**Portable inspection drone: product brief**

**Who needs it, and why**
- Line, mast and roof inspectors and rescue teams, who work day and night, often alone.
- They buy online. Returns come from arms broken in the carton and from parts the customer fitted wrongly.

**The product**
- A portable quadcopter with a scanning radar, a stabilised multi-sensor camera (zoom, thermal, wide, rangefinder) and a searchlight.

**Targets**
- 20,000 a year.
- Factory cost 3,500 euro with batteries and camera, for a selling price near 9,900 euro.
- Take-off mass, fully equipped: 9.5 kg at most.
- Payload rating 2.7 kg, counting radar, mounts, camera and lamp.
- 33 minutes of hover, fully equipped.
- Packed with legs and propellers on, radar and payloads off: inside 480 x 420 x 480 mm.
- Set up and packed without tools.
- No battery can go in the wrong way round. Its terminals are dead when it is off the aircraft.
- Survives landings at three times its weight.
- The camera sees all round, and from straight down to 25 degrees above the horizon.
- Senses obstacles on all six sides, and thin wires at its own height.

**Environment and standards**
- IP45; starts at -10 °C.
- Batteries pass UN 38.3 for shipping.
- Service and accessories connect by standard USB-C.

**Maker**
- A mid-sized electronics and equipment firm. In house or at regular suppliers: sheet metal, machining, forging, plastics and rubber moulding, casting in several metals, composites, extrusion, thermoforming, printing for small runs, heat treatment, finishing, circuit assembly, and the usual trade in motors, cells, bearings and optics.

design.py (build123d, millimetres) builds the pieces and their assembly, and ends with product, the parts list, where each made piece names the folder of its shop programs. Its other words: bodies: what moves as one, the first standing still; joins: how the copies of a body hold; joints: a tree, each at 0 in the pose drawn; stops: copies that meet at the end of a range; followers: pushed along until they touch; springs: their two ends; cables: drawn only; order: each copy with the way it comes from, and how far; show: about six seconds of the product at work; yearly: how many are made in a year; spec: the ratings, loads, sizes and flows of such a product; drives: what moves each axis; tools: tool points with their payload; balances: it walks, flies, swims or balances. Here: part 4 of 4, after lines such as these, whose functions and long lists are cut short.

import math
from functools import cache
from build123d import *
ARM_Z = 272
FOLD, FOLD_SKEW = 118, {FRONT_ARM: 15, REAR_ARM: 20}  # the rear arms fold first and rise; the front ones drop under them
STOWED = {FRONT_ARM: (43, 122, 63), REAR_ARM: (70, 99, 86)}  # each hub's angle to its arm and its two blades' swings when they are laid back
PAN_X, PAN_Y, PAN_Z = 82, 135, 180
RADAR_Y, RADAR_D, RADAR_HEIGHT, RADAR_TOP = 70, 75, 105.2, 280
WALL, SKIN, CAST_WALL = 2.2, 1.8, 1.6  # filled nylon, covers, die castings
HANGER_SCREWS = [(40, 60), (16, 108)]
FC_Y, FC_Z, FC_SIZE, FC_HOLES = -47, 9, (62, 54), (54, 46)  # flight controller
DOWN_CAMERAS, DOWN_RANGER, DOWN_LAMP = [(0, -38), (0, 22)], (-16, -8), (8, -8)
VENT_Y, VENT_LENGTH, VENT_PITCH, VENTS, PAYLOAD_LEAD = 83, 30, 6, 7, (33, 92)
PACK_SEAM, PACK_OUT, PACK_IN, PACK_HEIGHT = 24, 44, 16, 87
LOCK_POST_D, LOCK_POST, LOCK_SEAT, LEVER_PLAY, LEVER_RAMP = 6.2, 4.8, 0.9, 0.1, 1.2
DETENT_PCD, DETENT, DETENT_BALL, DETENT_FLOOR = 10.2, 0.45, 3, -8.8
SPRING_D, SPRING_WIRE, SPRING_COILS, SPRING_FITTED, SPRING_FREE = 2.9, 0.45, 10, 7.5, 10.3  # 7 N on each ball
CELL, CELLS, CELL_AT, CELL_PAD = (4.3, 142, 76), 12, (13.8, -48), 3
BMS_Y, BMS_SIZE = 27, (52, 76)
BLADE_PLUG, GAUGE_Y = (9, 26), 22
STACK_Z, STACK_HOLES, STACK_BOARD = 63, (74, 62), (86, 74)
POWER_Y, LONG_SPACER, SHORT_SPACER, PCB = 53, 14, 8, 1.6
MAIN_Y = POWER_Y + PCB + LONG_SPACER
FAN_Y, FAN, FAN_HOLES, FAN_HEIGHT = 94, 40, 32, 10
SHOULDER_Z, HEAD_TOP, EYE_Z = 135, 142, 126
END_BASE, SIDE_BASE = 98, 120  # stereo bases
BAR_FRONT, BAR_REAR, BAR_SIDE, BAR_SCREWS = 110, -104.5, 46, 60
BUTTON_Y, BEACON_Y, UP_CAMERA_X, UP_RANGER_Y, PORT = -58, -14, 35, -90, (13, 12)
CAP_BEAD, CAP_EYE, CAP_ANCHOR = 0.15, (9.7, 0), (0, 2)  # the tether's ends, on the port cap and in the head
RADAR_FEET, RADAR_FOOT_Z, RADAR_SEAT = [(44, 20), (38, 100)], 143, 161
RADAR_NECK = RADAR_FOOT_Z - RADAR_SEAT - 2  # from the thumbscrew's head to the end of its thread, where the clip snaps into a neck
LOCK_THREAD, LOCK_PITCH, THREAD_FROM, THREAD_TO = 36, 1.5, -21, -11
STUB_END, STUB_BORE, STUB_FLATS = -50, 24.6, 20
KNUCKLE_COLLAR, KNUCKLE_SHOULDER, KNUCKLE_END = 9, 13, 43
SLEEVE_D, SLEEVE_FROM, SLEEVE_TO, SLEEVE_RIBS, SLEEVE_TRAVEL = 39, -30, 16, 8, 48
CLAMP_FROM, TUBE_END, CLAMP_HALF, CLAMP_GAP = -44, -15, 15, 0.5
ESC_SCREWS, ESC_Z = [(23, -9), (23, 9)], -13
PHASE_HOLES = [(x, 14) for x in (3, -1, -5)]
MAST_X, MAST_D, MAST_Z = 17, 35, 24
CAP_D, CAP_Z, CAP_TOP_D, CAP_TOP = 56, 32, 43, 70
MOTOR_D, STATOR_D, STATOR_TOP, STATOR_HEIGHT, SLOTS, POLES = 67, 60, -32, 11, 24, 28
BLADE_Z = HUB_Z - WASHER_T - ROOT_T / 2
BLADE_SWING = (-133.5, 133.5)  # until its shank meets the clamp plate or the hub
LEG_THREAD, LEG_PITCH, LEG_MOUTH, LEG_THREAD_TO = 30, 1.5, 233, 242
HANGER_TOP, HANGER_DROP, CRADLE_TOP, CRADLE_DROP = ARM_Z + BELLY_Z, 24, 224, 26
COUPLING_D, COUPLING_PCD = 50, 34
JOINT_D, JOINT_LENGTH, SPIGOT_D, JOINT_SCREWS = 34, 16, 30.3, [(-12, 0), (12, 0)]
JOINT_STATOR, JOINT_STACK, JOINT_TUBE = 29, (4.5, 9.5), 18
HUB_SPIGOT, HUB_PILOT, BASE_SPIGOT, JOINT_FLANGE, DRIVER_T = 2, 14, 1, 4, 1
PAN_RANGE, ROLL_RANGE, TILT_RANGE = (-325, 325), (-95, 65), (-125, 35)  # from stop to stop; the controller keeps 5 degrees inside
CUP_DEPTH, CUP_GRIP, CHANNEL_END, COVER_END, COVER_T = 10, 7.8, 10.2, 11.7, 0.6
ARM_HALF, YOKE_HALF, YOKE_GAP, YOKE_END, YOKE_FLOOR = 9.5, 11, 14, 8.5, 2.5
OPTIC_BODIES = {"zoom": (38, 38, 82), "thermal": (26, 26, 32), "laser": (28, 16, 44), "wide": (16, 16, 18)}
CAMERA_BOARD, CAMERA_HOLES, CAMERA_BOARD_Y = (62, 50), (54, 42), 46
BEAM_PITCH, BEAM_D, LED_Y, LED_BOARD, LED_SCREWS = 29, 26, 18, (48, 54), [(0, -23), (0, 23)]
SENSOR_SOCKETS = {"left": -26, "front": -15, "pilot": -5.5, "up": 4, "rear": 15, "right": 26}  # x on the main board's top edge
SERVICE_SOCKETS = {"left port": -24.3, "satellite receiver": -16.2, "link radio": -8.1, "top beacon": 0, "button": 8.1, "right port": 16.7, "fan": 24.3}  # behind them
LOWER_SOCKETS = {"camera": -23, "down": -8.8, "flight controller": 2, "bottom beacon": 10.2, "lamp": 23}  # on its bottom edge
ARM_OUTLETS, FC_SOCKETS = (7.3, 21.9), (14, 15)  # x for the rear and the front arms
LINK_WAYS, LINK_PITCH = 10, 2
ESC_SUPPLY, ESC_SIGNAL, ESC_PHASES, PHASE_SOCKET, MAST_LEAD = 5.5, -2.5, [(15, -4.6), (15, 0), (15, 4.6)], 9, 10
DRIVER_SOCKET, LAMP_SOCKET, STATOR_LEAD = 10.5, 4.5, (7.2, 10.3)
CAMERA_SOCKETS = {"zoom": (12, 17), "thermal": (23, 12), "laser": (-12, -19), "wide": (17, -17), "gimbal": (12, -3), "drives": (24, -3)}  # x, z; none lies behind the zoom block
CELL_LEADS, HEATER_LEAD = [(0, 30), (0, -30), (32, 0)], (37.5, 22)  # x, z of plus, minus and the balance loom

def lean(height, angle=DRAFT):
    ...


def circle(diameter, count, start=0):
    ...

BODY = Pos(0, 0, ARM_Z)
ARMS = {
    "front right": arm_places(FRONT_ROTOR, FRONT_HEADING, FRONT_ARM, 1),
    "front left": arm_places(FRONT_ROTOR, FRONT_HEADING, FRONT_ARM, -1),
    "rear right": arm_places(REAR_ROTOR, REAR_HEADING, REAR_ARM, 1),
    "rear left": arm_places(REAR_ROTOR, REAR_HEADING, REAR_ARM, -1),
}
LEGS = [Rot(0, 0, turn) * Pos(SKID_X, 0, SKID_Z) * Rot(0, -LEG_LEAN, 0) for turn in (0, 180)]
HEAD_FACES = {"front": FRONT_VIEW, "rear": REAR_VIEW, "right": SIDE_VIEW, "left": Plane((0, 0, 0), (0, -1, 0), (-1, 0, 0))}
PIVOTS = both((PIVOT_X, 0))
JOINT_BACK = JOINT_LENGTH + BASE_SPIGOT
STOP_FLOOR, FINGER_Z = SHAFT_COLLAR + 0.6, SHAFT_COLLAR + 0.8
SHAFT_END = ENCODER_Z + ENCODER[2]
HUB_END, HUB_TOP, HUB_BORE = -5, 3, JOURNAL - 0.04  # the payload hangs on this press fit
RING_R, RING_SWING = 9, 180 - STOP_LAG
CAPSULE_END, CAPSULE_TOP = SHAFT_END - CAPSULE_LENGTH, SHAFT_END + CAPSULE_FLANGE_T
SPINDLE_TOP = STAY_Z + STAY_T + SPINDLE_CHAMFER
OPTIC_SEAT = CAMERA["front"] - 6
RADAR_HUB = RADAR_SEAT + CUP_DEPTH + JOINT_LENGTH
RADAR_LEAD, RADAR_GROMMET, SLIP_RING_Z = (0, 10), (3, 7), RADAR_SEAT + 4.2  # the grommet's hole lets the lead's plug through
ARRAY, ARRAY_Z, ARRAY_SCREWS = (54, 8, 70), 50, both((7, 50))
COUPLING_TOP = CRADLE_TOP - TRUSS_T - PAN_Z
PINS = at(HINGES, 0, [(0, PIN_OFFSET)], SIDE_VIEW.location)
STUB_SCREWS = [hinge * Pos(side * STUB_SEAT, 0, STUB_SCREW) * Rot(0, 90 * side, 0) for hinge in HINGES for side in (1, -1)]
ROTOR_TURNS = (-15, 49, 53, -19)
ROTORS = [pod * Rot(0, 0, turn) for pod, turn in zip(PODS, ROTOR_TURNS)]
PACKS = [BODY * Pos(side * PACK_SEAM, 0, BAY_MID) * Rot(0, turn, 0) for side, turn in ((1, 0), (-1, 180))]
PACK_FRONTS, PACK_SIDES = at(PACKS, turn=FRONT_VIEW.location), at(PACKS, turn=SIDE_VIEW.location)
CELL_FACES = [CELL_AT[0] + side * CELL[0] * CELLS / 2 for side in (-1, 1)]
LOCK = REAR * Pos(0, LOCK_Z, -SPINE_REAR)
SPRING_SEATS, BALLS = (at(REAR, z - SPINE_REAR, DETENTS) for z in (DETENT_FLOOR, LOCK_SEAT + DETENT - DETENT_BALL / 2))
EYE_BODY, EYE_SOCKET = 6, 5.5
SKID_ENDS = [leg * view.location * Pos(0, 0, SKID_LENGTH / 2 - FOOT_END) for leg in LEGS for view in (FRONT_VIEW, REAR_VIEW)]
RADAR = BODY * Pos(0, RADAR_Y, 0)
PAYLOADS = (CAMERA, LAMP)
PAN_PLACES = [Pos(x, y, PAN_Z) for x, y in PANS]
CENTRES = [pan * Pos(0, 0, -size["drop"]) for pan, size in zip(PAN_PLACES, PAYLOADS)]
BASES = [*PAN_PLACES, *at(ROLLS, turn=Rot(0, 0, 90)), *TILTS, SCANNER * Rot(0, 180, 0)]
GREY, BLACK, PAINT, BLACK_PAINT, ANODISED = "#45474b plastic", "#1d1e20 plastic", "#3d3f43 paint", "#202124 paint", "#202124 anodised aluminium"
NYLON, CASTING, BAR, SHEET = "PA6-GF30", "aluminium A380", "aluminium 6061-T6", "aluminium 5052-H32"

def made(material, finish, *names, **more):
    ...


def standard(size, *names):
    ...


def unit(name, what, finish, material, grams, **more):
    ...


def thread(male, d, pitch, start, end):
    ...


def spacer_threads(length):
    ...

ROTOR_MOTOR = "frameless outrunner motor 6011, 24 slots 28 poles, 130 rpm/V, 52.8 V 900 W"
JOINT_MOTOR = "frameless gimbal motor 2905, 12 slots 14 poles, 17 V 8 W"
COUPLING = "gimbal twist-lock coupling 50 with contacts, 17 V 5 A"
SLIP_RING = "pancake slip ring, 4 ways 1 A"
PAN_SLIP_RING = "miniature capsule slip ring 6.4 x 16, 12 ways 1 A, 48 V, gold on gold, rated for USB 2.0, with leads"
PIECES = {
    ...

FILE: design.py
    **made("ASA", GREY, "Pod lid", "Antenna post", "Antenna tray", "Antenna cap", "Radome"),
    **made("PC", "clear", "Beacon lens"),
    **made("PC", "#e0241a plastic", "Tip lens"),
    **made("foam", "black rubber", "Pod gasket", "Plug gasket"),  # closed-cell EPDM
    **made("silicone", "black rubber", "Port cap"),
    **made("rubber EPDM", "black rubber", "Skid cap"),
    **made(CASTING, PAINT, "Hinge stub", threads=[thread(True, LOCK_THREAD, LOCK_PITCH, (0, 0, THREAD_TO), (0, 0, THREAD_FROM))]),
    **made(CASTING, PAINT, "Leg socket", threads=[thread(True, LEG_THREAD, LEG_PITCH, (0, 0, LEG_MOUTH), (0, 0, LEG_THREAD_TO))]),
    **made(CASTING, PAINT, "Hinge knuckle", "Motor pod", "Clamp cap", "Radar base"),
    **made(CASTING, BLACK_PAINT, "Motor bell", "Propeller hub", "Gimbal hanger", "Damper cradle", "Radar bracket"),
    **made(CASTING, "#5c5e62 paint", "Camera arm", "Camera yoke", "Camera front", "Camera rear", "Lamp arm", "Lamp yoke", "Lamp front", "Lamp rear"),
    **made(SHEET, "#5c5e62 paint", "Camera arm cover", "Camera yoke cover", "Lamp arm cover", "Lamp yoke cover"),
    **made(SHEET, ANODISED, "Clamp plate", "Hanger strap", "Leg tie"),
    **made(BAR, ANODISED, "Motor base", "Leg plug", "Joint base", "Joint hub", "Idler housing"),
    **made("aluminium 6063-T6", "aluminium", "Stereo bar", "Side stereo bar", "Heat sink", "Lamp sink"),
    **made("stainless steel 420", "stainless steel", "Motor shaft", "Joint shaft"),
    **made("stainless steel 303", "stainless steel", "Idler pin"),
    **made("stainless steel 304", "stainless steel", "Lever spring", "Stop finger", "Pan finger", "Slip ring stay"),
    **made("zinc", "zinc", "Stop ring"),
    **made("FR4", "green plastic", "Power board", "Main board", "Flight controller", "Battery board", "Speed controller", "Beacon board", "Joint driver", "Camera board", "Searchlight board"),

    # Machine screws come with a locking patch, and the lug screws with sealant under their heads
    **standard("TAPPING 2.9x9.5", "Frame screw", "Cover screw", "Lever screw", "Strap head screw"),
    **standard("TAPPING 2.9x16", "Fan screw"),
    **standard("TAPPING 2.2x8", "Lug screw"),
    **standard("TAPPING 2.2x6.5", "Controller screw"),
    **standard("TAPPING 2.2x6", "Sensor screw"),
    **standard("ISO4762 M2x6", "Board screw", "Tilt screw", "Array screw"),
    **standard("ISO4762 M2x10", "Cup screw"),
    **standard("ISO4762 M2.5x8", "Shell screw"),
    **standard("ISO4762 M2.5x12", "Lamp screw"),
    **standard("ISO4762 M3x6", "Nose screw"),
    **standard("ISO4762 M3x8", "Sink screw", "Motor screw"),
    **standard("ISO4762 M3x10", "Leg screw", "Bracket screw"),
    **standard("ISO4762 M3x16", "Clamp screw"),
    **standard("ISO7380 M2.5x8", "Lid screw"),
    **standard("ISO7380 M3x6", "Strap foot screw"),
    **standard("ISO7380 M3x8", "Hub screw"),
    **standard("ISO7380 M3x10", "Radar base screw"),
    **standard("ISO7380 M4x8", "Shaft screw", "Stub screw"),
    **standard("ISO7380 M4x10", "Pivot bolt"),
    **standard("ISO7089 M4", "Shaft washer", "Lever washer"),
    **standard("NYLON M8", "Blade washer"),
    **standard("ISO2338 2x6", "Stop pin"),
    **standard("ISO2338 3x22", "Strut pin"),
    **standard("ISO2338 4x22", "Hinge pin"),
    **standard("ISO2338 4x26", "Leg pin"),
    **standard("INSERT M3x6", "Insert"),
    **standard("ORING 33x2", "Sleeve O-ring"),
    **standard("BALL 3", "Lever ball"),
    **standard("BEARING 688", "Motor bearing outer", "Motor bearing inner", "Joint bearing outer", "Joint bearing inner"),
    **standard("BEARING 685", "Idler bearing outer", "Idler bearing inner"),

    # The red and yellow of the tubes is marking film
    **unit("Front arm tube", "carbon fibre tube 25 x 23 x 240, ends notched and drilled", "#c0281e plastic", "carbon fibre", 29),
    **unit("Rear arm tube", "carbon fibre tube 25 x 23 x 227, ends notched and drilled", "#e3df24 plastic", "carbon fibre", 27),
    **unit("Leg strut", "carbon fibre tube 22 x 20 x 217, ends notched and drilled", "#e3df24 plastic", "carbon fibre", 23),
    **unit("Skid", "carbon fibre tube 20 x 18 x 316", BLACK, "carbon fibre", 30),
    **unit("Blade spring", "wave spring washer 8.4 x 16 x 0.25, free height 1.6, 25 N/mm", "stainless steel", "spring steel", 0.3, flexible=True),
    **unit("Shaft shim", "shim ring 8 x 10 x 0.5", "stainless steel", "stainless steel", 0.1),
    **unit("Bearing spring", "wave spring washer 13 x 15.8 x 0.2, three waves, free height 1.5, 30 N/mm", "stainless steel", "spring steel", 0.1, flexible=True),
    **unit("Motor spacer", "bearing spacer 8 x 10 x 12", "stainless steel", "stainless steel", 2.6),
    **unit("Joint spacer", "bearing spacer 8 x 10 x 4.5", "stainless steel", "stainless steel", 1),
    **unit("Hinge bush", "flanged tolerance-ring friction bush 4 x 5.5 x 4, 0.6 N m", "stainless steel", "spring steel", 0.3),
    **unit("Long spacer", "hexagon spacer M3 x 14, male and female", "brass", "brass C360", 3, threads=spacer_threads(LONG_SPACER)),
    **unit("Short spacer", "hexagon spacer M3 x 8, male and female", "brass", "brass C360", 1.7, threads=spacer_threads(SHORT_SPACER)),
    **unit("Motor stator", ROTOR_MOTOR, "copper", "steel and copper", 165),
    **unit("Motor rotor", ROTOR_MOTOR, BLACK_PAINT, "steel", 60),
    **unit("Joint stator", JOINT_MOTOR, "copper", "steel and copper", 15),
    **unit("Joint rotor", JOINT_MOTOR, "#5c5e62 paint", "steel", 13),
    **unit("Encoder magnet", "diametric ring magnet 12 x 8 x 3", "nickel", "NdFeB", 1.4),
    **unit("Cell pack", "lithium polymer pouch cells 12S, 52.8 V 5935 mAh 274 Wh, with thermistor and balance leads", "aluminium", "lithium polymer", 1170),
    **unit("Heater foil", "polyimide heater foil 52.8 V 30 W with thermostat and thermal fuse", "#c98a1e plastic", "polyimide", 6),
    **unit("Cell pad", "self-adhesive foam pad 130 x 68 x 3", "black rubber", "foam", 4),
    **unit("Battery socket", "blade battery socket, 4 floating poles 60 V 60 A and 2 signal poles", BLACK, "PBT-GF30 V0", 8),
    **unit("Battery plug", "blade battery plug, 4 poles 60 V 60 A and 2 signal poles", BLACK, "PBT-GF30 V0", 8),
    **unit("Phase socket", "keyed bullet socket for boards, 3 poles 60 V 30 A", BLACK, "PBT-GF30 V0", 1.5),
    **unit("Gauge button", "sealed dome button 7 with lamp", BLACK, "PC", 0.3),
    **unit("Power button", "sealed push button 16 with ring lamp, 24 V 0.1 A", BLACK, "PC", 6),
    **unit("Port socket", "sealed USB-C panel socket", BLACK, "PBT-GF30", 2),
    **unit("Inertial unit", "twin inertial and compass module on a weighted gel mount, 3.3 V 0.3 W", "aluminium", "aluminium", 22),
    **unit("Vision processor", "shielded vision processor module 44 x 36, 5 V 10 W", "aluminium", "aluminium", 30),
    **unit("Processor pad", "thermal pad 38 x 30 x 1", "#8fa0b5 plastic", "silicone", 3),
    **unit("Controller pad", "thermal pad 18 x 5 x 2", "#8fa0b5 plastic", "silicone", 0.5),

    **unit("Lamp pad", "thermal pad 54 x 44 x 0.5", "#8fa0b5 plastic", "silicone", 3),
    **unit("Fan", "fan 40 x 10, 5 V 1 W, IP55", BLACK, "PBT-GF30", 16),
    **unit("Lamp fan", "fan 30 x 7, 17 V 0.6 W, IP55", BLACK, "PBT-GF30", 7),
    **unit("Satellite receiver", "two-antenna RTK and ADS-B receiver module, 5 V 1 W", "aluminium", "FR4", 18),
    **unit("Link radio", "2.4 and 5.8 GHz video link module, 5 V 4 W", "aluminium", "FR4", 22),
    **unit("Link antenna", "2.4 and 5.8 GHz printed dipole antenna", "green plastic", "FR4", 4),
    **unit("Satellite antenna", "stacked ceramic RTK patch antenna with link dipole", "#d8cfb8 plastic", "ceramic", 32),
    **unit("Vision camera", "global-shutter camera module 10 x 10 with serial link and trigger input, 3.3 V 0.2 W", BLACK, "PC", 1.5),
    **unit("Pilot camera", "960p pilot camera module, 5 V 0.6 W", BLACK, "PC", 8),
    **unit("Range sensor", "infrared time-of-flight sensor module with serial output, 3.3 V 0.2 W", "#0c0c12 plastic", "PC", 1.5),
    **unit("Zoom camera", "20 MP zoom block camera with encoder, 5 V 4 W", BLACK, "aluminium", 170),
    **unit("Thermal camera", "640 x 512 thermal camera core, 5 V 1.5 W", BLACK, "aluminium", 45),
    **unit("Rangefinder", "laser rangefinder module, 5 V 1 W", BLACK, "aluminium", 25),
    **unit("Wide camera", "12 MP wide camera module, 5 V 0.6 W", BLACK, "PC", 8),
    **unit("Vision window", "glass window 11 x 0.8", "clear", "glass", 0.2),
    **unit("Pilot window", "glass window 17 x 0.8", "clear", "glass", 0.5),
    **unit("Zoom window", "glass window 38 x 0.8", "clear", "glass", 2.3),
    **unit("Small window", "glass window 15 x 0.8", "clear", "glass", 0.4),
    **unit("Thermal window", "germanium window 24 x 0.8", "chrome", "glass", 1.9),  # coated germanium
    **unit("Collimator", "LED collimator lens 26, 15 degrees", "clear", "PC", 5),
    **unit("Air filter", "self-adhesive water-repellent vent mesh 25 x 19", BLACK, "PET", 0.1),
    **unit("Belly filter", "self-adhesive vent mesh 44 x 34, 0.3 openings", BLACK, "PET", 0.3),
    **unit("Lamp inlet filter", "self-adhesive water-repellent vent mesh 30 x 30", BLACK, "PET", 0.2),
    **unit("Lamp outlet filter", "self-adhesive vent mesh 43 x 30, 0.5 openings", BLACK, "PET", 0.2),
    **unit("Nose seal", "self-adhesive closed-cell EPDM foam strip 1.8 x 1.5", "black rubber", "foam", 0.4),
    **unit("Head seal", "self-adhesive closed-cell EPDM foam strip 2.2 x 1.5", "black rubber", "foam", 0.5),
    **unit("Camera seal", "self-adhesive closed-cell EPDM foam strip 1.6 x 0.7", "black rubber", "foam", 0.05),
    **unit("Belly grommet", "rubber grommet 4 x 6 for a 1.8 mm wall", "black rubber", "rubber EPDM", 0.1),
    **unit("Radar grommet", "rubber grommet 3 x 7 for a 2 mm wall", "black rubber", "rubber EPDM", 0.1),
    **unit("Pod grommet", "split rubber grommet 9 x 12 for a 2 mm wall", "black rubber", "rubber EPDM", 0.3),
    **unit("Radar plug", "sealed right-angle USB-C plug, moulded on its lead", BLACK, "PBT", 2),
    **unit("Radar screw", "captive thumbscrew M3 x 25, thread 5 long behind a neck 2.2 x 1, fluted head 10 x 6 with hexagon socket, light locking patch", "stainless steel", "stainless steel", 5, threads=[thread(True, 3, 0.5, (0, 0, RADAR_NECK), (0, 0, -25))]),
    **unit("Radar clip", "nylon push-on retaining washer 2.2 x 5 x 1", BLACK, "PA6", 0.02, flexible=True),
    **unit("Damper", "silicone damper ball 17 x 22", "black rubber", "silicone", 3),
    **unit("Tether pin", "barbed nylon anti-drop pin for damper balls", BLACK, "PA6", 0.8),
    **unit("Tether clip", "nylon push-on retaining washer 3.2 x 12 x 1.2", BLACK, "PA6", 0.15, flexible=True),
    **unit("Coupling socket", COUPLING, ANODISED, "aluminium", 35, threads=[thread(False, 3, 0.5, (x, y, COUPLING_TOP), (x, y, COUPLING_TOP - 7)) for x, y in circle(COUPLING_PCD, 3, 90)]),
    **unit("Coupling plug", COUPLING, "#5c5e62 paint", "aluminium", 14),
    **unit("Radar array", "24 GHz radar transceiver with patch array, 17 V 9 W", "#d8cfb8 plastic", "FR4", 90, threads=[thread(False, 2, 0.4, (x, -ARRAY[1] / 2, z), (x, 1, z)) for x, z in ARRAY_SCREWS]),
    **unit("Slip ring brushes", SLIP_RING, BLACK, "PBT-GF30", 0.6),
    **unit("Slip ring tracks", SLIP_RING, "brass", "FR4", 0.4),
    **unit("Pan slip ring brushes", PAN_SLIP_RING, "stainless steel", "stainless steel", 2.1),  # with all that lies inside the capsule
    **unit("Pan slip ring tracks", PAN_SLIP_RING, "stainless steel", "stainless steel", 0.1),
}

UP, DOWN, AHEAD, AFT, RIGHT = Vector(0, 0, 1), Vector(0, 0, -1), Vector(0, 1, 0), Vector(0, -1, 0), Vector(1, 0, 0)
BODIES, JOINS, JOINTS, STOPS, DRIVES, FOLLOWERS, SPRINGS = {"frame": []}, [], [], [], [], [], []


def point(place, x=0, y=0, z=0):
    return [round(v, 4) for v in (place * Pos(x, y, z)).position]


def axis(place, x=0, y=0, z=1):
    return (place * Pos(x, y, z)).position - place.position


def run(name, first, last):
    return [f"{name}-{k}" for k in range(first, last + 1)]


def share(name, n, count):
    """The copies that go into the n-th of several like groups."""
    return run(name, count * (n - 1) + 1, count * n)


def put(copies, way=None, travel=30):
    step = {"put": [copies] if isinstance(copies, str) else copies}
    return step if way is None else {**step, "from": [round(v, 6) for v in way], "travel": travel}


def group(name, steps, way, travel):
    return [{"group": name, "steps": steps}, put(f"@{name}", way, travel)]


def join(kind, base, *copies):
    JOINS.extend([copy, base, kind] for copy in copies)


def joint(name, on, moves, place, way, kind="hinge", **more):
    JOINTS.append({"name": name, "type": kind, "on": on, "moves": moves, "at": point(place), "axis": [round(v, 6) for v in way], **more})


def build_motor(n, up):
    """Its steps, its standing copies and its turning ones."""
    base, coils, magnets, bell, shaft = (f"Motor {name}-{n}" for name in ("base", "stator", "rotor", "bell", "shaft"))
    outer, inner = share("Motor bearing outer", n, 2), share("Motor bearing inner", n, 2)
    keeper = [f"Shaft {name}-{n}" for name in ("shim", "washer", "screw")]
    spacer, spring = f"Motor spacer-{n}", f"Bearing spring-{n}"
    join("press", base, outer[1])
    join("glue", base, coils, outer[0])
    join("press", bell, shaft)
    join("glue", bell, magnets)
    steps = [put(base), put([outer[1], inner[1]], -up), put(coils, -up), *group(f"bell {n}", [put(bell), put(shaft, -up, 35), put(magnets, up, 35)], -up, 35),
             *(put(some, up) for some in (spacer, spring, [outer[0], inner[0]], *keeper))]
    return steps, [base, coils, spring, *outer], [bell, shaft, magnets, spacer, *inner, *keeper]


def build_mast(n, up):
    lid = f"Pod lid-{n}"
    if n <= 2:
        parts = [f"Link antenna-{n}", f"Antenna post-{n}"]
        join("glue", lid, parts[0])
        join("weld", lid, parts[1])
    else:
        parts = [f"{name}-{n - 2}" for name in ("Antenna tray", "Satellite antenna", "Antenna cap")]
        join("weld", parts[0], lid, parts[2])
        join("glue", parts[0], parts[1])
    return [put(lid), *(put(part, up, 75) for part in parts)], [lid, *parts]


def stowed(name):
    """What moves before an arm folds: its sleeve, its blades and, for a front arm, the rear arm of that side."""
    arm, turn, rear = ARMS[name], ROTOR_TURNS[list(ARMS).index(name)], name.replace("front", "rear")
    first = {} if name == rear else {**stowed(rear), f"{rear} fold": FOLD}
    hub, one, other = STOWED[arm["length"]]
    return {**first, f"{name} lock.slide": SLEEVE_TRAVEL, f"{name} rotor": (arm["side"] * hub - turn) * arm["sense"],
            f"{name} blade 1": one * arm["side"] * arm["sense"], f"{name} blade 2": -other * arm["side"] * arm["sense"]}


def build_arm(n, name):
    arm, rotor = ARMS[name], ROTORS[n - 1]
    out, up, pin = axis(arm["hinge"]), axis(arm["pod"]), axis(PINS[n - 1])
    stub, knuckle, lock, pod = (f"{piece}-{n}" for piece in ("Hinge stub", "Hinge knuckle", "Lock sleeve", "Motor pod"))
    tube, bushes = f"Front arm tube-{n}" if n <= 2 else f"Rear arm tube-{n - 2}", share("Hinge bush", n, 2)
    eye, lug_screws, across = f"Pod grommet-{n}", share("Lug screw", n, 2), axis(arm["pod"], 0, 1, 0)
    motor, standing, turning = build_motor(n, up)
    mast, aerial = build_mast(n, up)
    blades = share("Blade CCW" if arm["sense"] > 0 else "Blade CW", 1 if n <= 2 else 2, 2)
    clamp = [[f"Clamp cap-{n}"], share("Clamp screw", n, 4)]
    inside = [share("Motor screw", n, 4), [f"Controller pad-{n}"], [f"Speed controller-{n}"], [f"Phase socket-{n}"], share("Board screw", n, 2), [f"Tip lens-{n}"], [f"Pod gasket-{n}"]]
    propeller = [[f"Propeller hub-{n}"], share("Hub screw", n, 2), share("Blade washer", n, 2), blades, share("Blade spring", n, 2), [f"Clamp plate-{n}"], share("Pivot bolt", n, 2)]
    BODIES[f"{name} arm"] = [knuckle, tube, pod, *bushes, *standing, *aerial, *sum(clamp + inside, []), *share("Lid screw", n, 2), *lug_screws, eye]
    BODIES[f"{name} sleeve"] = [lock]
    BODIES[f"{name} rotor"] = turning + [copy for copy in sum(propeller, []) if copy not in blades]
    join("glue", stub, "Centre frame-1", "Front skirt-1" if n <= 2 else "Rear skirt-1")
    join("press", stub, f"Hinge pin-{n}")
    join("press", knuckle, *bushes)
    join("glue", knuckle, tube)
    join("clamp", tube, pod, f"Clamp cap-{n}")
    join("glue", pod, f"Tip lens-{n}", f"Controller pad-{n}")
    join("snap", pod, eye)
    join("solder", f"Speed controller-{n}", f"Phase socket-{n}")
    parked = arm["length"] + CLAMP_FROM - SLEEVE_TO
    joint(f"{name} fold", "frame", f"{name} arm", PINS[n - 1], -pin, range=[0, FOLD], after=stowed(name), holds_by=[lock, stub])  # unlocked, the bushes hold it
    joint(f"{name} lock", f"{name} arm", f"{name} sleeve", arm["hinge"], out, "turn-slide", range=[0, parked], holds_by=[lock, stub])  # a union nut: its last 10 mm are screwed
    STOPS.extend({"joint": f"{name} lock.slide", "at": end, "between": [lock, stop]} for end, stop in ((0, knuckle), (parked, pod)))
    joint(f"{name} rotor", f"{name} arm", f"{name} rotor", arm["pod"] * Pos(0, 0, STATOR_TOP), up * arm["sense"])
    STOPS.extend({"joint": f"{name} fold", "at": end, "between": [knuckle, stub]} for end in (0, FOLD))
    DRIVES.append({"joint": f"{name} rotor", "by": [f"Motor stator-{n}", f"Motor rotor-{n}"], "rated": 0.85, "peak": 1.4, "speed": 27600})  # 26.7 N and 45 N of thrust
    for k, blade in enumerate(blades):
        BODIES[f"{name} blade {k + 1}"] = [blade]
        joint(f"{name} blade {k + 1}", f"{name} rotor", f"{name} blade {k + 1}", rotor * Pos(*PIVOTS[k], BLADE_Z), up * arm["sense"], range=list(BLADE_SWING),
              holds_by=[share("Blade spring", n, 2)[k], blade])
        STOPS.extend({"joint": f"{name} blade {k + 1}", "at": end, "between": [blade, f"{stop}-{n}"]} for end, stop in zip(BLADE_SWING, ("Clamp plate", "Propeller hub")))
    steps = [put(knuckle), put(bushes[0], pin), put(bushes[1], -pin), put(stub, -out), put(f"Hinge pin-{n}", pin, 40), put(f"Sleeve O-ring-{n}", -out, 35), put(tube, out, 40),
             put(lock, out, 300), put(pod, -up, 45), *(put(some, up) for some in clamp), {"put": [eye], "path": [list(out * 12), list(up * 30)]},
             *group(f"motor {n}", motor, -up, 30), *(put(some, up, 50) for some in inside[:2]), *group(f"controller {n}", [put(inside[2]), put(inside[3], up)], up, 50),
             *(put(some, up, 50) for some in inside[4:]), *group(f"mast {n}", mast, up, 20), put(share("Lid screw", n, 2), up, 90),
             put(lug_screws[0], across), put(lug_screws[1], -across)]
    keepers = [put(screw, axis(seat)) for screw, seat in zip(share("Stub screw", n, 2), STUB_SCREWS[2 * n - 2:])]
    return group(f"arm {n}", steps, out, 40) + keepers, [put(some, -up) for some in propeller]


def build_leg(n):
    """The leg comes off by its collar for transport; here it is part of the frame"""
    up = axis(LEGS[n - 1])
    socket, pin, plug, collar, strut, tee, skid = (f"{name}-{n}" for name in ("Leg socket", "Leg pin", "Leg plug", "Leg collar", "Leg strut", "Skid tee", "Skid"))
    caps = share("Skid cap", n, 2)
    join("press", socket, pin)
    join("press", plug, f"Strut pin-{n}")
    join("glue", strut, plug, tee)
    join("glue", tee, skid)
    join("press", skid, *caps)  # stretched over the ends
    leg = [put(strut), put(plug, up, 40), put(f"Strut pin-{n}", AHEAD), put(collar, -up, 240), put(tee, -up), put(skid, AHEAD, 200),
           *(put(cap, axis(end)) for cap, end in zip(caps, SKID_ENDS[2 * n - 2:]))]
    return group(f"leg socket {n}", [put(socket), put(pin, AHEAD, 50)], -up, 50) + [put(run("Leg screw", n, 8)[::2], DOWN)], group(f"leg {n}", leg, -up, 60)


def build_battery(n, name):
    out = axis(PACK_SIDES[n - 1])
    case, lid, pcb, socket, cells, foil, button = (f"{piece}-{n}" for piece in ("Battery case", "Battery lid", "Battery board", "Battery socket", "Cell pack", "Heater foil", "Gauge button"))
    pads = [f"Cell pad-{n}", f"Cell pad-{n + 2}"]
    BODIES[name] = [case, lid, pcb, socket, cells, foil, button, *pads]
    join("weld", case, lid)
    join("solder", pcb, socket)
    join("glue", case, button, socket, pads[0])
    join("glue", cells, foil, pads[1])
    join("glue", foil, pads[0])
    joint(name, "frame", name, PACKS[n - 1], AFT, "slide", range=[0, 190], comes_out=True, after={"battery lock": 90})
    STOPS.append({"joint": name, "at": 0, "between": [case, "Bulkhead-1"]})
    steps = [put(case), put(button, out), *(put(copy, -out, 60) for copy in (pads[0], foil, cells, pads[1])),
             *group(f"protection {n}", [put(pcb), put(socket, AHEAD)], -out, 60), put(lid, -out)]
    return group(name, steps, AFT, 190)


def build_stops(n, name, standing, turning, way, span):
    """Gives a gimbal joint its end stops; returns its pins, then what goes on round the shaft."""
    pan = span == PAN_RANGE
    pins, finger = ([f"Stop pin-{n}"], f"Pan finger-{n}") if pan else (share("Stop pin", n - 1, 2), f"Stop finger-{n - 2}")
    standing += pins
    turning.append(finger)
    join("press", f"Joint base-{n}", *pins)
    join("glue", f"Joint shaft-{n}", finger)
    if not pan:
        STOPS.extend({"joint": name, "at": end, "between": [finger, pin]} for end, pin in zip(span, pins if span == ROLL_RANGE else pins[::-1]))
        return pins, finger
    loose, body = f"Stop ring-{n}", f"{name} ring"
    BODIES[body] = [loose]
    joint(body, "frame", body, BASES[n - 1] * Pos(0, 0, STOP_FLOOR), way, range=[-RING_SWING, RING_SWING])
    FOLLOWERS.append({"joint": body, "between": [loose, finger], "pushed": True})
    STOPS.extend({"joint": body, "at": end, "between": [loose, pins[0]]} for end in (-RING_SWING, RING_SWING))
    return pins, loose, finger


def build_joint(n, name, on, moves, way, span=None, hub_moves=True, speed=360):
    """One direct-drive cartridge; its steps leave it ready to bolt in."""
    base, coils, magnets, hub, shaft, driver, spacer = (f"Joint {piece}-{n}" for piece in ("base", "stator", "rotor", "hub", "shaft", "driver", "spacer"))
    outer, inner, encoder, back = share("Joint bearing outer", n, 2), share("Joint bearing inner", n, 2), f"Encoder magnet-{n}", axis(BASES[n - 1])
    spring, shim = (f"{piece}-{n + len(ARMS)}" for piece in ("Bearing spring", "Shaft shim"))
    standing, turning = (BODIES.setdefault(body, []) for body in ((on, moves) if hub_moves else (moves, on)))
    standing += [base, coils, driver, spring, *outer]
    turning += [hub, magnets, shaft, encoder, spacer, shim, *inner]
    join("press", base, outer[1])
    join("glue", base, coils, outer[0])
    join("press", hub, shaft)
    join("glue", hub, magnets)
    join("glue", shaft, encoder)
    DRIVES.append({"joint": name, "by": [coils, magnets] if hub_moves else [magnets, coils], "rated": 0.06, "peak": 0.12, "speed": speed})
    joint(name, on, moves, BASES[n - 1] * Pos(0, 0, JOINT_LENGTH / 2), way, **({"range": list(span)} if span else {}))
    stops = [put(some, back) for some in build_stops(n, name, standing, turning, way, span)] if span else []
    return [put(base), *stops[:1], put([outer[1], inner[1]], back), put(coils, -back), put(shaft, back), *(put(some, -back) for some in (spacer, spring, [outer[0], inner[0]], shim)),
            *group(f"hub {n}", [put(hub), put(magnets, back)], -back, 30), *stops[1:], put(encoder, back), put(driver, back)]


def build_camera():
    optics, panes = ["Zoom camera-1", "Thermal camera-1", "Rangefinder-1", "Wide camera-1"], ["Zoom window-1", "Thermal window-1", *run("Small window", 1, 2)]
    join("glue", "Camera front-1", *optics, *panes)
    join("glue", "Camera rear-1", *run("Camera seal", 1, 2))
    return [put(optics, AFT, 70), put(panes, AHEAD)], [put(some, AHEAD, 60) for some in ("Camera board-1", run("Board screw", 9, 12), run("Camera seal", 1, 2))]


def build_lamp():
    join("glue", "Lamp front-1", "Lamp outlet filter-1", *run("Collimator", 1, 4))
    join("glue", "Lamp inlet filter-1", "Lamp rear-1", "Lamp fan-1")
    join("glue", "Searchlight board-1", "Lamp pad-1")
    front = [put(some, AFT, 50) for some in (run("Collimator", 1, 4), "Searchlight board-1", "Lamp pad-1", "Lamp sink-1", run("Lamp screw", 1, 2))]
    return [{"put": ["Lamp outlet filter-1"], "path": [[0, 0, 1], [0, -40, 0]]}, *front], [put(copy, AHEAD, 40) for copy in ("Lamp inlet filter-1", "Lamp fan-1")]


def build_gimbal(n, title, front_steps, rear_steps):
    """The whole gimbal twists out of its coupling; here the plug is part of the frame"""
    name = title.lower()
    arm, arm_cover, fork, front, rear = (f"{title} {piece}-1" for piece in ("arm", "arm cover", "yoke", "front", "rear"))
    housing, outer, inner, pin = (f"Idler {piece}-{n}" for piece in ("housing", "bearing outer", "bearing inner", "pin"))
    covers, caps = run(f"{title} yoke cover", 1, 2), [f"Yoke cap-{n}", f"Yoke cap-{n + 2}"]
    pan_base, roll_base, pan_hub, roll_hub = (share("Cup screw", n + k, 2) for k in (0, 2, 5, 7))
    tilt_base, tilt_hub, seam_screws = share("Tilt screw", n, 2), share("Tilt screw", n + 2, 2), share("Shell screw", n, 4)
    capsule, spindle, stay = f"Pan slip ring brushes-{n}", f"Pan slip ring tracks-{n}", f"Slip ring stay-{n}"
    BODIES[f"{name} arm"] = [arm, arm_cover, capsule, *pan_hub, *roll_base]
    BODIES[f"{name} yoke"] = [fork, pin, inner, *covers, *caps, *roll_hub, *tilt_hub]
    BODIES[name] = [front, rear, housing, outer, *tilt_base, *seam_screws, *(copy for step in front_steps + rear_steps for copy in step["put"])]
    pan = build_joint(n, f"{name} pan", "frame", f"{name} arm", UP, PAN_RANGE)  # it homes on its stop; the controller keeps the two arms from swinging inward together
    roll = build_joint(n + 2, f"{name} roll", f"{name} arm", f"{name} yoke", AHEAD, ROLL_RANGE)
    tilt = build_joint(n + 4, f"{name} tilt", f"{name} yoke", name, RIGHT, TILT_RANGE, hub_moves=False)
    join("glue", arm, arm_cover)  # on tape that peels for service
    join("glue", fork, *covers, *caps)  # on tape that peels for service
    join("glue", fork, pin)
    join("glue", front, housing, f"Joint base-{n + 4}")  # shut in by both shells, and set in removable retaining compound
    join("press", housing, outer)
    join("glue", f"Joint shaft-{n}", capsule)  # removable retaining compound
    join("glue", spindle, stay)  # epoxy; the flats carry the torque
    head = [put(front), *front_steps, *group(f"{name} tilt joint", [*tilt, put(tilt_base, -RIGHT)], AFT, 40),
            *group(f"{name} idler", [put(housing), put([outer, inner], -RIGHT)], AFT, 40), *group(f"{name} back", [put(rear), *rear_steps], AFT, 50), put(seam_screws, AFT, 70)]
    hanger = [put(arm), *group(f"{name} pan joint", pan, UP, 20), put(pan_hub, DOWN)]
    steps = [put(fork), *group(f"{name} roll joint", roll, AFT, 20), put(roll_hub, AHEAD),
             {"group": f"{name} head", "steps": head}, {"put": [f"@{name} head"], "path": [[HUB_END + HUB_SPIGOT - 0.2, 0, 0], [0, 90, 0]]},
             put(tilt_hub, RIGHT), put(pin, -RIGHT), *group(f"{name} pan arm", hanger, AFT, 30), put(roll_base, AFT),
             put([capsule, spindle], UP), put(stay, UP), put(f"Coupling plug-{n}", UP), put(pan_base, UP), put(covers, UP), put([arm_cover, caps[0]], RIGHT), put(caps[1], -RIGHT)]
    return group(f"{name} gimbal", steps, DOWN, 20)


def build_radar():
    base_screws, hub_screws = share("Cup screw", 5, 2), share("Cup screw", 10, 2)
    BODIES["scanner"] = ["Array carrier-1", "Radar array-1", "Slip ring tracks-1", *hub_screws, *run("Array screw", 1, 2)]
    drive = build_joint(7, "radar scan", "frame", "scanner", UP, speed=5400)
    join("glue", "Radar base-1", "Slip ring brushes-1", "Radome-1")
    join("glue", "Joint shaft-7", "Slip ring tracks-1")
    join("snap", "Radar base-1", "Radar grommet-1")
    for thumb, clip in zip(run("Radar screw", 1, 4), run("Radar clip", 1, 4)):
        join("snap", thumb, clip)
    BODIES["radar plug"] = ["Radar plug-1"]
    joint("radar plug", "frame", "radar plug", BODY * Pos(*PORT, HEAD_TOP), UP, "slide", range=[0, 8], loose=True)  # the socket's latch springs hold it
    steps = [put("Radar base-1"), put("Radar grommet-1", DOWN), put(["Slip ring brushes-1", "Slip ring tracks-1"], UP), *group("scan joint", drive, UP, 30), put(base_screws, DOWN),
             put("Array carrier-1", UP), put(hub_screws, UP, 70), put("Radar array-1", AHEAD), put(run("Array screw", 1, 2), AFT), put("Radome-1", UP, 110),
             put("Radar bracket-1", DOWN), put(run("Radar base screw", 1, 2), DOWN)]
    # The clips lie on the head's bosses, and the screws are pushed through them
    return [put(run("Radar clip", 1, 4), UP), *group("radar", steps, UP, 30), put(run("Radar screw", 1, 4), UP), put("Radar plug-1", UP)]


def build_beacon(n, shell, way):
    join("glue", f"Beacon lens-{n}", shell, f"Beacon board-{n}")
    return [put(f"Beacon lens-{n}", way, 45), put(f"Beacon board-{n}", way, 45)]


def build_head():
    shell, bars = "Head shell-1", run("Stereo bar", 1, 2) + run("Side stereo bar", 1, 2)
    join("glue", shell, "Power button-1", "Pilot window-1", *run("Port socket", 1, 2), *run("Vision window", 1, 10), *run("Vision camera", 9, 10), *run("Range sensor", 1, 5))
    join("press", shell, *run("Insert", 17, 20))  # heat-set
    join("glue", shell, *run("Air filter", 1, 2))
    BODIES["port cap"] = ["Port cap-1"]
    joint("port cap", "frame", "port cap", BODY * Pos(-PORT[0], PORT[1], HEAD_TOP), UP, "slide", range=[0, 15], loose=True)
    join("glue", bars[0], "Pilot camera-1")
    join("glue", "Head floor-1", "Head seal-1")
    floor = [put("Head floor-1"), put("Head seal-1", UP), put("Fan-1", DOWN), put(run("Fan screw", 1, 2), DOWN)]
    sensors = [put(["Satellite receiver-1", "Link radio-1", *bars], UP), put(run("Sensor screw", 1, 12), UP), put("Pilot camera-1", AHEAD)]
    hood = [put(shell), put(run("Insert", 17, 20), UP), put(["Power button-1", *run("Vision window", 9, 10)], UP), put("Pilot window-1", AHEAD)]
    for n, (bar, face) in enumerate(zip(bars, HEAD_FACES.values()), 1):
        join("glue", bar, *share("Vision camera", n, 2))
        sensors.append(put(share("Vision camera", n, 2), face.z_dir))
        hood += [put(share("Vision window", n, 2), face.z_dir), {"put": [f"Range sensor-{n}"], "path": [list(face.z_dir * -4), [0, 0, -30]]}]
    hood += [put(["Range sensor-5", *run("Vision camera", 9, 10), *run("Port socket", 1, 2), *run("Air filter", 1, 2)], DOWN, 40), put("Port cap-1", UP), *build_beacon(1, shell, DOWN)]
    return [*group("head floor", floor, UP, 30), put(run("Frame screw", 6, 10), UP), *sensors, *group("hood", hood, UP, 40), put(run("Cover screw", 1, 4), UP)]


def build_belly():
    cover = "Belly cover-1"
    join("snap", cover, *run("Belly grommet", 1, 2))
    join("glue", cover, "Belly filter-1", "Range sensor-6", *run("Vision window", 11, 12), *run("Vision camera", 11, 12))
    steps = [put(cover), put(["Belly filter-1", "Range sensor-6", *run("Vision camera", 11, 12)], UP, 55), put(run("Vision window", 11, 12) + run("Belly grommet", 1, 2), DOWN),
             *build_beacon(2, cover, UP)]
    return [*group("belly", steps, DOWN, 40), put(run("Cover screw", 5, 10), DOWN, 45)]


def build_core():
    skirts = ["Front skirt-1", "Rear skirt-1"]
    join("weld", "Centre frame-1", *skirts)
    join("press", "Centre frame-1", *run("Insert", 1, 12))  # heat-set
    join("press", "Bulkhead-1", *run("Insert", 13, 16))  # heat-set
    join("solder", "Power board-1", *run("Battery plug", 1, 2))
    join("solder", "Main board-1", "Vision processor-1")
    join("solder", "Flight controller-1", "Inertial unit-1")
    join("glue", "Heat sink-1", "Processor pad-1")
    join("glue", "Bulkhead-1", *run("Plug gasket", 1, 2))
    BODIES["lever"] = ["Battery lever-1"]
    joint("battery lock", "frame", "lever", LOCK * Pos(0, 0, LOCK_POST / 2), AFT, range=[0, 90], holds_by=["Lever ball-1", "Battery lever-1"])
    STOPS.extend({"joint": "battery lock", "at": end, "between": ["Battery lever-1", "Spine-1"]} for end in (0, 90))
    for n, (seat, centre) in enumerate(zip(SPRING_SEATS, BALLS), 1):
        name = f"detent {n}"
        BODIES[name] = [f"Lever ball-{n}"]
        joint(name, "frame", name, centre, AHEAD, "slide", range=[0, DETENT + LEVER_PLAY])
        FOLLOWERS.append({"joint": name, "between": [f"Lever ball-{n}", "Battery lever-1"], "toward": -1})
        SPRINGS.append({"copy": f"Lever spring-{n}", "from": ["frame", point(seat)], "to": [name, point(seat, z=SPRING_FITTED)]})
    return [put("Centre frame-1"), put(skirts, DOWN), put(run("Insert", 1, 12), DOWN), put("Spine-1", UP), {"put": ["Bulkhead-1"], "path": [[0, 0.5, 0], [0, 0, 30]]}, put(run("Frame screw", 1, 5), DOWN, 55), put(run("Insert", 13, 16), AHEAD),
            *group("flight controller", [put("Flight controller-1"), put("Inertial unit-1", DOWN)], DOWN, 45), put(run("Controller screw", 1, 4), DOWN, 45),
            *group("power stage", [put("Power board-1"), put(run("Battery plug", 1, 2), AFT)], AHEAD, 40), put(run("Long spacer", 1, 4), AHEAD),
            *group("processor", [put("Main board-1"), put("Vision processor-1", AHEAD)], AHEAD, 30), put(run("Short spacer", 1, 4), AHEAD),
            *group("cooler", [put("Heat sink-1"), put("Processor pad-1", AFT)], AHEAD, 30), put(run("Sink screw", 1, 4), AHEAD),
            put(run("Plug gasket", 1, 2), AFT)]


def build_nose():
    """Goes on when every lead is plugged in."""
    join("glue", "Nose cover-1", "Nose seal-1")
    return [*group("nose", [put("Nose cover-1"), put("Nose seal-1", AFT, 95)], AHEAD, 90), put(run("Nose screw", 1, 2), AHEAD, 60)]


def build_bracket():
    dampers, pins, clips = (run(name, 1, 4) for name in ("Damper", "Tether pin", "Tether clip"))
    for ball, pin, clip in zip(dampers, pins, clips):
        join("press", ball, pin)
        join("snap", pin, clip)
    join("snap", "Gimbal hanger-1", *dampers)
    join("snap", "Damper cradle-1", *dampers)
    hanger = [put("Gimbal hanger-1"), put("Hanger strap-1", UP), put(run("Strap foot screw", 1, 2), UP)]
    cradle = [put("Damper cradle-1"), put(run("Coupling socket", 1, 2), DOWN), put(run("Bracket screw", 5, 10), UP)]
    return [*group("hanger", hanger, AHEAD, 30), put(run("Bracket screw", 1, 4), DOWN), put(run("Strap head screw", 1, 2), AHEAD), put(dampers, DOWN), *group("cradle", cradle, DOWN, 30),
            put(pins, UP, 45), put(clips, DOWN)]


ARM_STEPS, PROPELLER_STEPS = (sum(some, []) for some in zip(*(build_arm(n, name) for n, name in enumerate(ARMS, 1))))
SOCKET_STEPS, LEG_STEPS = (sum(some, []) for some in zip(build_leg(1), build_leg(2)))
ORDER = [*build_core(), *ARM_STEPS, put(run("Leg tie", 1, 2), DOWN), *SOCKET_STEPS, *build_head(), *build_belly(), *LEG_STEPS, *build_bracket(), *build_nose(), *build_radar(), *PROPELLER_STEPS,
         *build_gimbal(1, "Camera", *build_camera()), *build_gimbal(2, "Lamp", *build_lamp()), *build_battery(1, "right battery"), *build_battery(2, "left battery"),
         *(put(copy, AFT) for copy in (run("Lever spring", 1, 2), run("Lever ball", 1, 2), "Battery lever-1", "Lever washer-1", "Lever screw-1"))]

# ---- Wiring
# Each arm's three leads share a braided sleeve through the hinge, and the stators' leads are sleeved and potted in their holes
CABLES = []
FRONT_ROW, BACK_ROW, POWER_ROW = MAIN_Y + PCB + 1.6, MAIN_Y - 1.6, POWER_Y + PCB + 2.6  # where the leads leave the boards' edge sockets
STACK_TOP, STACK_FOOT, FC_ROW = STACK_Z + STACK_BOARD[1] / 2 - 2, STACK_Z - STACK_BOARD[1] / 2 + 2, FC_Z - PCB - 1.6
DRIVER_ROW, GIMBAL_LEAD, LEAD_OFFSET, LOOP = JOINT_BACK + DRIVER_T + 1, 1.8, 1.3, 13
CONTACT_Y, CONTACT_Z, SPINDLE_WIRE = -8, JOINT_LENGTH + CUP_DEPTH - 2, 0.6  # the tails of the coupling's contacts, inside its plug; AWG 30 in PTFE


def along(body, place, *spots):
    return [(body, (place * Pos(*spot)).position) for spot in spots]


def cable(d, way, finish="black rubber"):
    """Straight runs between the corners (body, point) of a way, with bends of over three diameters' radius."""
    heads = [(b - a).normalized() for (_, a), (_, b) in zip(way, way[1:])]
    stations = [(*way[0], heads[0])]
    for (body, corner), come, go in zip(way[1:], heads, heads[1:]):
        reach = lean(3.3 * d, come.get_angle(go) / 2)
        stations += [(body, corner - come * reach, come), (body, corner + go * reach, go)] if reach > 0.05 else [(body, corner, go)]
    stations.append((*way[-1], heads[-1]))
    CABLES.append({"d": d, "finish": finish, "through": [[body, [round(v, 3) for v in spot], [round(v, 4) for v in head]] for body, spot, head in stations]})


def twin(d, way):
    """Supply and return side by side, in the room of one cable."""
    for hand, finish in ((1, "red rubber"), (-1, "black rubber")):
        cable(d / 2, [(body, spot + Vector(1, 1, 1) * (0.18 * hand * d)) for body, spot in way], finish)


def lead(d, *spots, side=1):
    (twin if d < 2 else cable)(d, along("frame", BODY, *((side * x, y, z) for x, y, z in spots)))


def spare(x, y, z, wide=0, high=0, way=-1):
    """Two service loops in a lead that runs along y: 45 mm, so that it is plugged in before its cover shuts."""
    return [(x + LOOP * wide * out, y + 5 * way * (k // 2), z + LOOP * high * out) for k, out in enumerate((0, 1, 1, 0) * 2)]


def wire_arm(name):
    arm, side, front = ARMS[name], 1 if "right" in name else -1, "front" in name
    pod, body, hinge = arm["pod"], f"{name} arm", -arm["length"]
    inside = lambda *spots: along("frame", BODY, *((side * x, y, z) for x, y, z in spots))
    slack = lambda z: [(hinge + KNUCKLE_END + 40 + 18 * k, 5.5 * (-1) ** k * (0 < k < 8), z) for k in range(9)]  # 20 mm to spare; the fold takes 16
    tube = lambda start, z, *spots: along("frame", pod, (hinge + start, 0, z), (hinge + STUB_END - 10, 0, z)) + along(body, pod, *slack(z), *spots)
    outlet, signal_x, edge = ARM_OUTLETS[front], FC_SOCKETS[front], FC_Y + (FC_SIZE[1] / 2 - 2) * (1 if front else -1)
    power = inside((outlet, POWER_ROW, STACK_FOOT + 2), (outlet, POWER_ROW, 0), *([] if front else [(34.5, 10, 0)]))
    cable(4, power + tube(-125 if front else -88, 0, (TUBE_END - 1, 0, 0)))
    for y, finish in ((2.5, "red rubber"), (-2.5, "black rubber")):
        cable(2, along(body, pod, (TUBE_END - 1, 0.4 * y, 0), (-8, y, 0), (-8, y, 13.5), (ESC_SUPPLY, y, 13.5), (ESC_SUPPLY, y, ESC_Z + PCB)), finish)
    signal = inside((signal_x, edge, FC_ROW), *([(signal_x, -5, FC_ROW), (signal_x, 20, -6)] if front else [(signal_x, edge - 8, FC_ROW)]))
    cable(1.6, signal + tube(-143 if front else -100, -3.4, (ESC_SIGNAL, 0, -3.4), (ESC_SIGNAL, 0, ESC_Z + PCB)), "grey rubber")
    if front:
        coax = inside((20, 58, 124), (28, 66.5, 124), (28, 66.5, 106), (46, 65, 106), (46, 65, 23), (16, 67, 23), (16, 67, 3.2))
        aerial = [(MAST_LEAD, 0, CAP_Z), (MAST_X - 1.5, 0, CAP_Z)]
    else:
        coax = inside((20, 0, 124), (31, 10, 124), (31, 66.5, 124), (31, 66.5, 109), (46, 62, 109), (46, 62, 23), (14, 63, 23), (14, 63, 3.2), (34.5, 10, 3.2))
        aerial = [(MAST_LEAD, 0, CAP_Z - 0.5)]
    cable(1.2, coax + tube(-132 if front else -88, 3.2, (-8, 0, 3.2), (0, 0, 11), (MAST_LEAD, 0, 11), *aerial))
    for (x, y), (u, v), top in zip(ESC_PHASES, PHASE_HOLES, (7.6, 11, 14.4)):
        cable(3, along(body, pod, (u, v, STATOR_TOP), (u, v, top), (x, y, top), (x, y, ESC_Z + PCB + PHASE_SOCKET)))


def wire_head():
    """These leads are plugged into the main board before the head's floor goes on; each camera and range sensor has its own cores."""
    def riser(name, top, *spots, pole=0):
        x, row = (SENSOR_SOCKETS[name], FRONT_ROW) if name in SENSOR_SOCKETS else (SERVICE_SOCKETS[name], BACK_ROW)
        lead(1.2, (x + 2 * pole, row, STACK_TOP), (x + 2 * pole, row, top), *spots)

    eye_x, eye_y, attic = BAR_SIDE + EYE_BODY / 2, SIDE_BASE / 2, HEAD_TOP - EYE_SOCKET - EYE_BODY / 2
    riser("front", attic, (-21, 104, attic), *spare(-21, 112, attic, high=-1, way=1)[:-1], (-21, 127, 128), (-21, 131.6, 128))
    riser("pilot", 135.5, (-5, 114, 135.5), (-5, 118, 132.3))
    riser("up", attic, (22.5, 50, attic), *spare(22.5, -35, attic, 1), (22.5, -60, attic), (5, UP_RANGER_Y, attic), (5, UP_RANGER_Y, 138.2))
    riser("rear", 129, (22, 55, 129), *spare(22, -68, 129, -1), (22, -90, 129), (18, -99, 133), (10, -110, 133), (5, -118.6, 129))
    riser("link radio", 123.5, (-8, 63, 123.5))
    riser("satellite receiver", 127.5, (-16, 25, 127.5), (-16, 14, 123.5), (-16, 5, 123.5))
    riser("top beacon", 135.1, *spare(0, 45, 135.1, -1), (0, BEACON_Y + 9, 135.1))
    riser("button", 127.5, *spare(8, -30, 127.5, -1), (3, BUTTON_Y, 127.5), (3, BUTTON_Y, 131))
    riser("fan", 108, (17, FAN_Y - FAN / 2, 108))
    for side, name in ((1, "right"), (-1, "left")):
        sided = lambda *spots: [(side * x, y, z) for x, y, z in spots]
        over_bar = lambda y: [(26, y, attic), (38, y, EYE_Z), (END_BASE / 2 - 5, y, EYE_Z)]
        riser("front", attic, *sided((26, 104, attic), *over_bar(BAR_FRONT + EYE_BODY / 2)), pole=side)
        riser("rear", 129, *sided((26, 55, 129), (26, -88, 129), (26, -98, attic), *over_bar(BAR_REAR - EYE_BODY / 2)), pole=side)
        riser("up", attic, *sided((25, 52, attic), *spare(25, 45, attic, 1), (25, BEACON_Y, attic), (UP_CAMERA_X - 5, BEACON_Y, attic)), pole=side)
        riser(name, EYE_Z, *sided((eye_x, FRONT_ROW, EYE_Z), (eye_x, eye_y + 5, EYE_Z)), pole=side)
        riser(name, attic, *sided((eye_x, FRONT_ROW, attic), (eye_x, -35, attic), (eye_x, -48, EYE_Z), (eye_x, 5 - eye_y, EYE_Z)), pole=-side)
        riser(name, 132, *sided((54, FRONT_ROW, 132), *spare(54, 48, 132, high=-1), (54, 26, 132), (54, 16, EYE_Z), (54, 8.5, EYE_Z)))
        riser(f"{name} port", 136.5, *sided((PORT[0], 52, 136.5), *spare(PORT[0], 45, 136.5, 1), (PORT[0], PORT[1] + 4.5, 136.5)))
    eye = (CAP_EYE[0] - PORT[0], PORT[1])
    cable(1, along("frame", BODY, (*CAP_ANCHOR, HEAD_TOP - SKIN), (*CAP_ANCHOR, HEAD_TOP + 9)) + along("port cap", BODY, (*eye, HEAD_TOP + 9), (*eye, HEAD_TOP)))  # the cap's tether

def wire_belly():
    def dropper(d, name, level, *spots, pole=0):
        lead(d, *((LOWER_SOCKETS[name] + 2 * pole, max(FRONT_ROW, MAIN_Y + PCB + d / 2), z) for z in (STACK_FOOT, level)), *spots)

    for k in range(LINK_WAYS):  # AWG 20
        way = ((40, POWER_Y), (52, POWER_Y), (52, MAIN_Y), (40, MAIN_Y))
        cable(1.4, along("frame", BODY, *((x, y + PCB + 1, STACK_Z + LINK_PITCH * (k - (LINK_WAYS - 1) / 2)) for x, y in way)), ("red rubber", "black rubber")[k % 2])
    dropper(2, "flight controller", FC_ROW, (0, FC_Y + FC_SIZE[1] / 2 - 2, FC_ROW))
    for pole, (_, y) in enumerate(DOWN_CAMERAS):
        x = 2 * pole - 10
        dropper(1.2, "down", -12, (x, 34, -14), (x, 27, -39.5), (x, y, -39.5), (-5, y, -39.5), pole=pole)
    dropper(1.2, "down", -12, (DOWN_RANGER[0], 34, -14), (DOWN_RANGER[0], 22, -43), (DOWN_RANGER[0], DOWN_RANGER[1] + 8.5, -43), pole=-1)
    dropper(1.2, "bottom beacon", -12, (10, 34, -14), (DOWN_LAMP[0], 14, -41.1), (DOWN_LAMP[0], DOWN_LAMP[1] + 9, -41.1))
    for side, name in ((-1, "camera"), (1, "lamp")):
        x, y = side * PAYLOAD_LEAD[0], PAYLOAD_LEAD[1]
        dropper(4, name, 15, (x, y, 5), (x, y, -37.5), (side * PAN_X, PAN_Y, -37.5), (side * PAN_X, PAN_Y, PAN_Z + COUPLING_TOP - 4 - ARM_Z))


def wire_radar():
    inside, row = RADAR_SEAT + 2.5, RADAR_HUB - DRIVER_ROW
    lead(3, (PORT[0], PORT[1] + 4.5, HEAD_TOP + 4), (PORT[0], 28, HEAD_TOP + 4), (0, RADAR_Y + RADAR_LEAD[1], HEAD_TOP + 4), (0, RADAR_Y + RADAR_LEAD[1], inside))
    twin(1.4, along("frame", RADAR, (*RADAR_LEAD, inside), (*RADAR_LEAD, row - 2), (-7.5, 5, row - 2), (-7.5, -DRIVER_SOCKET, row), (-2.5, -DRIVER_SOCKET, row)))
    cable(0.9, along("frame", RADAR, (-2.5, -DRIVER_SOCKET + 2, row), (-3, -4, SLIP_RING_Z - 1)))
    cable(1.5, along("scanner", RADAR, (0, 0, RADAR_HUB - SHAFT_END), (0, 0, RADAR_HUB + ARRAY_Z - ARRAY[2] / 2)))


def wire_coupling(pan):
    """The standing side of the pan: from the coupling's contacts to the slip ring's spindle and to the pan driver, each in a service loop under the plug."""
    upper, lower = SPINDLE_TOP + 2, SPINDLE_TOP + 0.8
    for u, finish in ((0.8, "red rubber"), (0, "grey rubber"), (-0.8, "black rubber")):
        loop = [(u, 0, upper), (u, 11 - u, upper), (7 - u, 11 - u, upper), (7 - u, CONTACT_Y + u, upper), (3.5, CONTACT_Y + u, upper)]
        cable(SPINDLE_WIRE, along("frame", pan, (u, 0, SPINDLE_TOP), *loop, (0, CONTACT_Y + u, CONTACT_Z)), finish)
    loop = [(6.5, -7.5, lower), (6.5, 6.5, lower), (-6.5, 6.5, lower), (-6.5, CONTACT_Y, lower)]
    twin(1.4, along("frame", pan, (2.5, -DRIVER_SOCKET, DRIVER_ROW), (6.5, -DRIVER_SOCKET, DRIVER_ROW), *loop, (-0.5, CONTACT_Y, CONTACT_Z)))


def wire_gimbal(n, name, supply_end, drives_end):
    """Two leads come ready-made on the pan slip ring's housing and turn with the arm: the head's supply, and the drives' loom with branches for roll and tilt.

    Their flat plugs pass the hollow shafts."""
    size, pan, centre = PAYLOADS[n], PAN_PLACES[n], CENTRES[n]
    back, beam, fork = 3.3 - size["swing"] - JOINT_LENGTH - 2 * CUP_DEPTH, -size["swing"] - 3.3, size["half"] + YOKE_GAP + 5.2
    top, knee = Vector(0, -23.5, -6.7), Vector(0, back, -size["elbow"] - 4)
    for hand, end in ((1, supply_end), (-1, drives_end)):
        u = hand * LEAD_OFFSET
        slack = [top + (knee - top) * (k / 5) + Vector(u + 4.5 * (-1) ** k * (0 < k < 5), 0) for k in range(6)]
        cable(GIMBAL_LEAD, along(f"{name} arm", pan, (u, 1, CAPSULE_END), (u, 1, top.Z), *slack, (u, back, -size["drop"] - 1))
              + along(f"{name} yoke", centre, (-1, beam, u), (fork - 14.5, beam, u), (fork, beam + 18, u), (fork, 1, u)) + along(name, centre, (end[0][0], 0, u), *end))
    wire_coupling(pan)
    for body, seat in zip((f"{name} arm", name), BASES[n + 2::2]):
        twin(1.4, along(body, seat, (2.5, -DRIVER_SOCKET, DRIVER_ROW), (6.5, -DRIVER_SOCKET, DRIVER_ROW), (5.5, -5, SHAFT_END + 1.2), (0, -1, SHAFT_END + 1.2)))


def wire_payloads():
    face, row, edge = PCB - CAMERA_BOARD_Y, LED_Y + PCB + 1, LED_BOARD[0] / 2
    looped = lambda x, z, bight: [(x, -14, 0), (x, -14, bight), (x, -28, bight), (x, -28, z), (x, face, z)]
    wire_gimbal(0, "camera", looped(*CAMERA_SOCKETS["gimbal"], 31), looped(*CAMERA_SOCKETS["drives"], -31))
    for optic, (_, _, length) in OPTIC_BODIES.items():
        x, z = CAMERA_SOCKETS[optic]
        start = [(5, -12, z), (8.5, -12, z)] if optic == "zoom" else [(x, OPTIC_SEAT - length, z)]
        twin(1.2, along("camera", CENTRES[0], *start, *spare(start[-1][0], -18, z, high=math.copysign(1, z)), (x, face, z)))
    round_edge = lambda side, z: [(side * (edge + 5), row, z), (side * (edge - 2), row, z)]
    wire_gimbal(1, "lamp", *([(21.6, 0, 22 * way), (edge + 5, row, 22 * way), *round_edge(1, LAMP_SOCKET * way)] for way in (1, -1)))
    twin(1.2, along("lamp", CENTRES[1], (-15, -28, -LAMP_SOCKET), (-edge - 1, -28, -LAMP_SOCKET), *spare(-edge - 1, -22, -LAMP_SOCKET, high=-1, way=1), *round_edge(-1, -LAMP_SOCKET)))


def wire_battery(name, pack):
    cell_end = CELL_AT[1] + CELL[1] / 2
    for d, (x, z), finish in zip((3.5, 3.5, 3), CELL_LEADS, ("red rubber", "black rubber", "white rubber")):
        cable(d, along(name, pack, (x, cell_end, z), (x, BMS_Y, z)), finish)
    x, z = HEATER_LEAD
    twin(1.2, along(name, pack, (CELL_FACES[1] + 0.7, cell_end - 6, z), (CELL_FACES[1] + 0.7, cell_end + 0.5, z), (x, BMS_Y, z)))
    cable(0.6, along(name, pack, (PACK_OUT - 2.2, GAUGE_Y + 2.5, 0), (x, BMS_Y, 0)))


for limb in ARMS:
    wire_arm(limb)
for battery in zip(("right battery", "left battery"), PACKS):
    wire_battery(*battery)
for number, seat in enumerate(BASES, 1):
    carrier = next(name for name, copies in BODIES.items() if f"Joint base-{number}" in copies)
    cable(1.2, along(carrier, seat, (*STATOR_LEAD, JOINT_STACK[1] + 1), (*STATOR_LEAD, JOINT_BACK)))
wire_head()
wire_belly()
wire_radar()
wire_payloads()


def searching(turns, pan, roll, tilt):
    aim = {f"{name} {joint_name}": value for name in ("camera", "lamp") for joint_name, value in (("pan", pan), ("roll", roll), ("tilt", tilt))}
    return {"move": {**{f"{name} rotor": 360 * turns for name in ARMS}, "radar scan": 120 * turns, **aim}, "seconds": 1.5, "steady": True}


product = {
    "name": "Folding inspection quadcopter with radar, gimbal camera and searchlight",
    "yearly": 20000,
    "pieces": PIECES,
    "bodies": BODIES,
    "joins": JOINS,
    "joints": JOINTS,
    "stops": STOPS,
    "followers": FOLLOWERS,
    "springs": SPRINGS,
    "drives": DRIVES,
    "tools": [{"on": "Centre frame-1", "at": [0, HANGER_SCREWS[1][1], HANGER_TOP], "payload_kg": 2.7}],  # the rating includes the radar, bracket and payloads that are drawn
    "balances": True,
    # Rails: 52.8 V, 30 A at most from each battery (cells, fuse and switches, blade plug). Both lie straight on the rotors' bus, so braking charges them; a suppressor clips spikes.
    #   Four converters on the power board, each behind its own fuse: 17 V 5 A for the lamp's gimbal, 17 V 5 A for the camera's and the radar, 5 V 5 A for the main board,
    #   5 V 2 A for the flight controller alone. 3.3 V is made on each board, and 10 V for the gates on each speed controller.
    # Rotor motors, 19 A a phase and 15 A from the rail at peak: speed controller in the pod, three phase wires on a keyed plug; it has a 4 mm twin lead from the power board
    #   and a lead from the flight controller, on a CAN bus that serves the rotors only. They need no encoder and no brake.
    # Gimbal and radar motors, 0.5 A each: the joint driver on their back, which also reads the encoder magnet; 17 V and the payloads' CAN bus come from the main board through
    #   the coupling and the drives' loom, or through the right port (radar), which is off until it knows its accessory. The radar array is fed through the slip ring.
    # Each pan driver hangs on its coupling; all else in a gimbal is fed through the pan slip ring, 12 ways of 1 A. Lamp, 4 A at most: five ways each for 17 V and ground,
    #   two for CAN. Camera, 2 A at most: four each for 17 V and ground, two for CAN, two for its USB pair.
    # Camera board, 8 W, and searchlight board, 45 W on four AWG 26 cores: a lead each through the hollow shafts. Each has its gimbal's gyro and controller, which also
    #   switches and dims the lamp; from them one lead to each camera, the rangefinder and the lamp fan.
    #   On the searchlight board the drives' loom ends in a three-pole plug (ground and CAN) and the supply in a four-pole one, so the two can't be swapped.
    # Vision cameras and range sensors: one loom a direction from the main board, with a pair for each camera. Pilot camera, radios, ports, beacons and fan: a fused lead each.
    # Antennas: a coaxial lead through each arm. Power button: through the main board, the link and the plugs' signal pins to the batteries, whose switches cut all power.
    "cables": CABLES,
    "order": ORDER,
    "show": [{"light": True, "seconds": 0.3}, searching(3, 45, 12, -30), searching(6, -45, -12, -60), searching(9, 0, 0, -100), searching(12, 0, 0, 0)],
    "spec": {"grams": 8500, "volts": 52.8, "watts": 1010, "ip": 45, "run_hours": 0.54, "hot": dict.fromkeys(run("Heater foil", 1, 2), 40)},
}
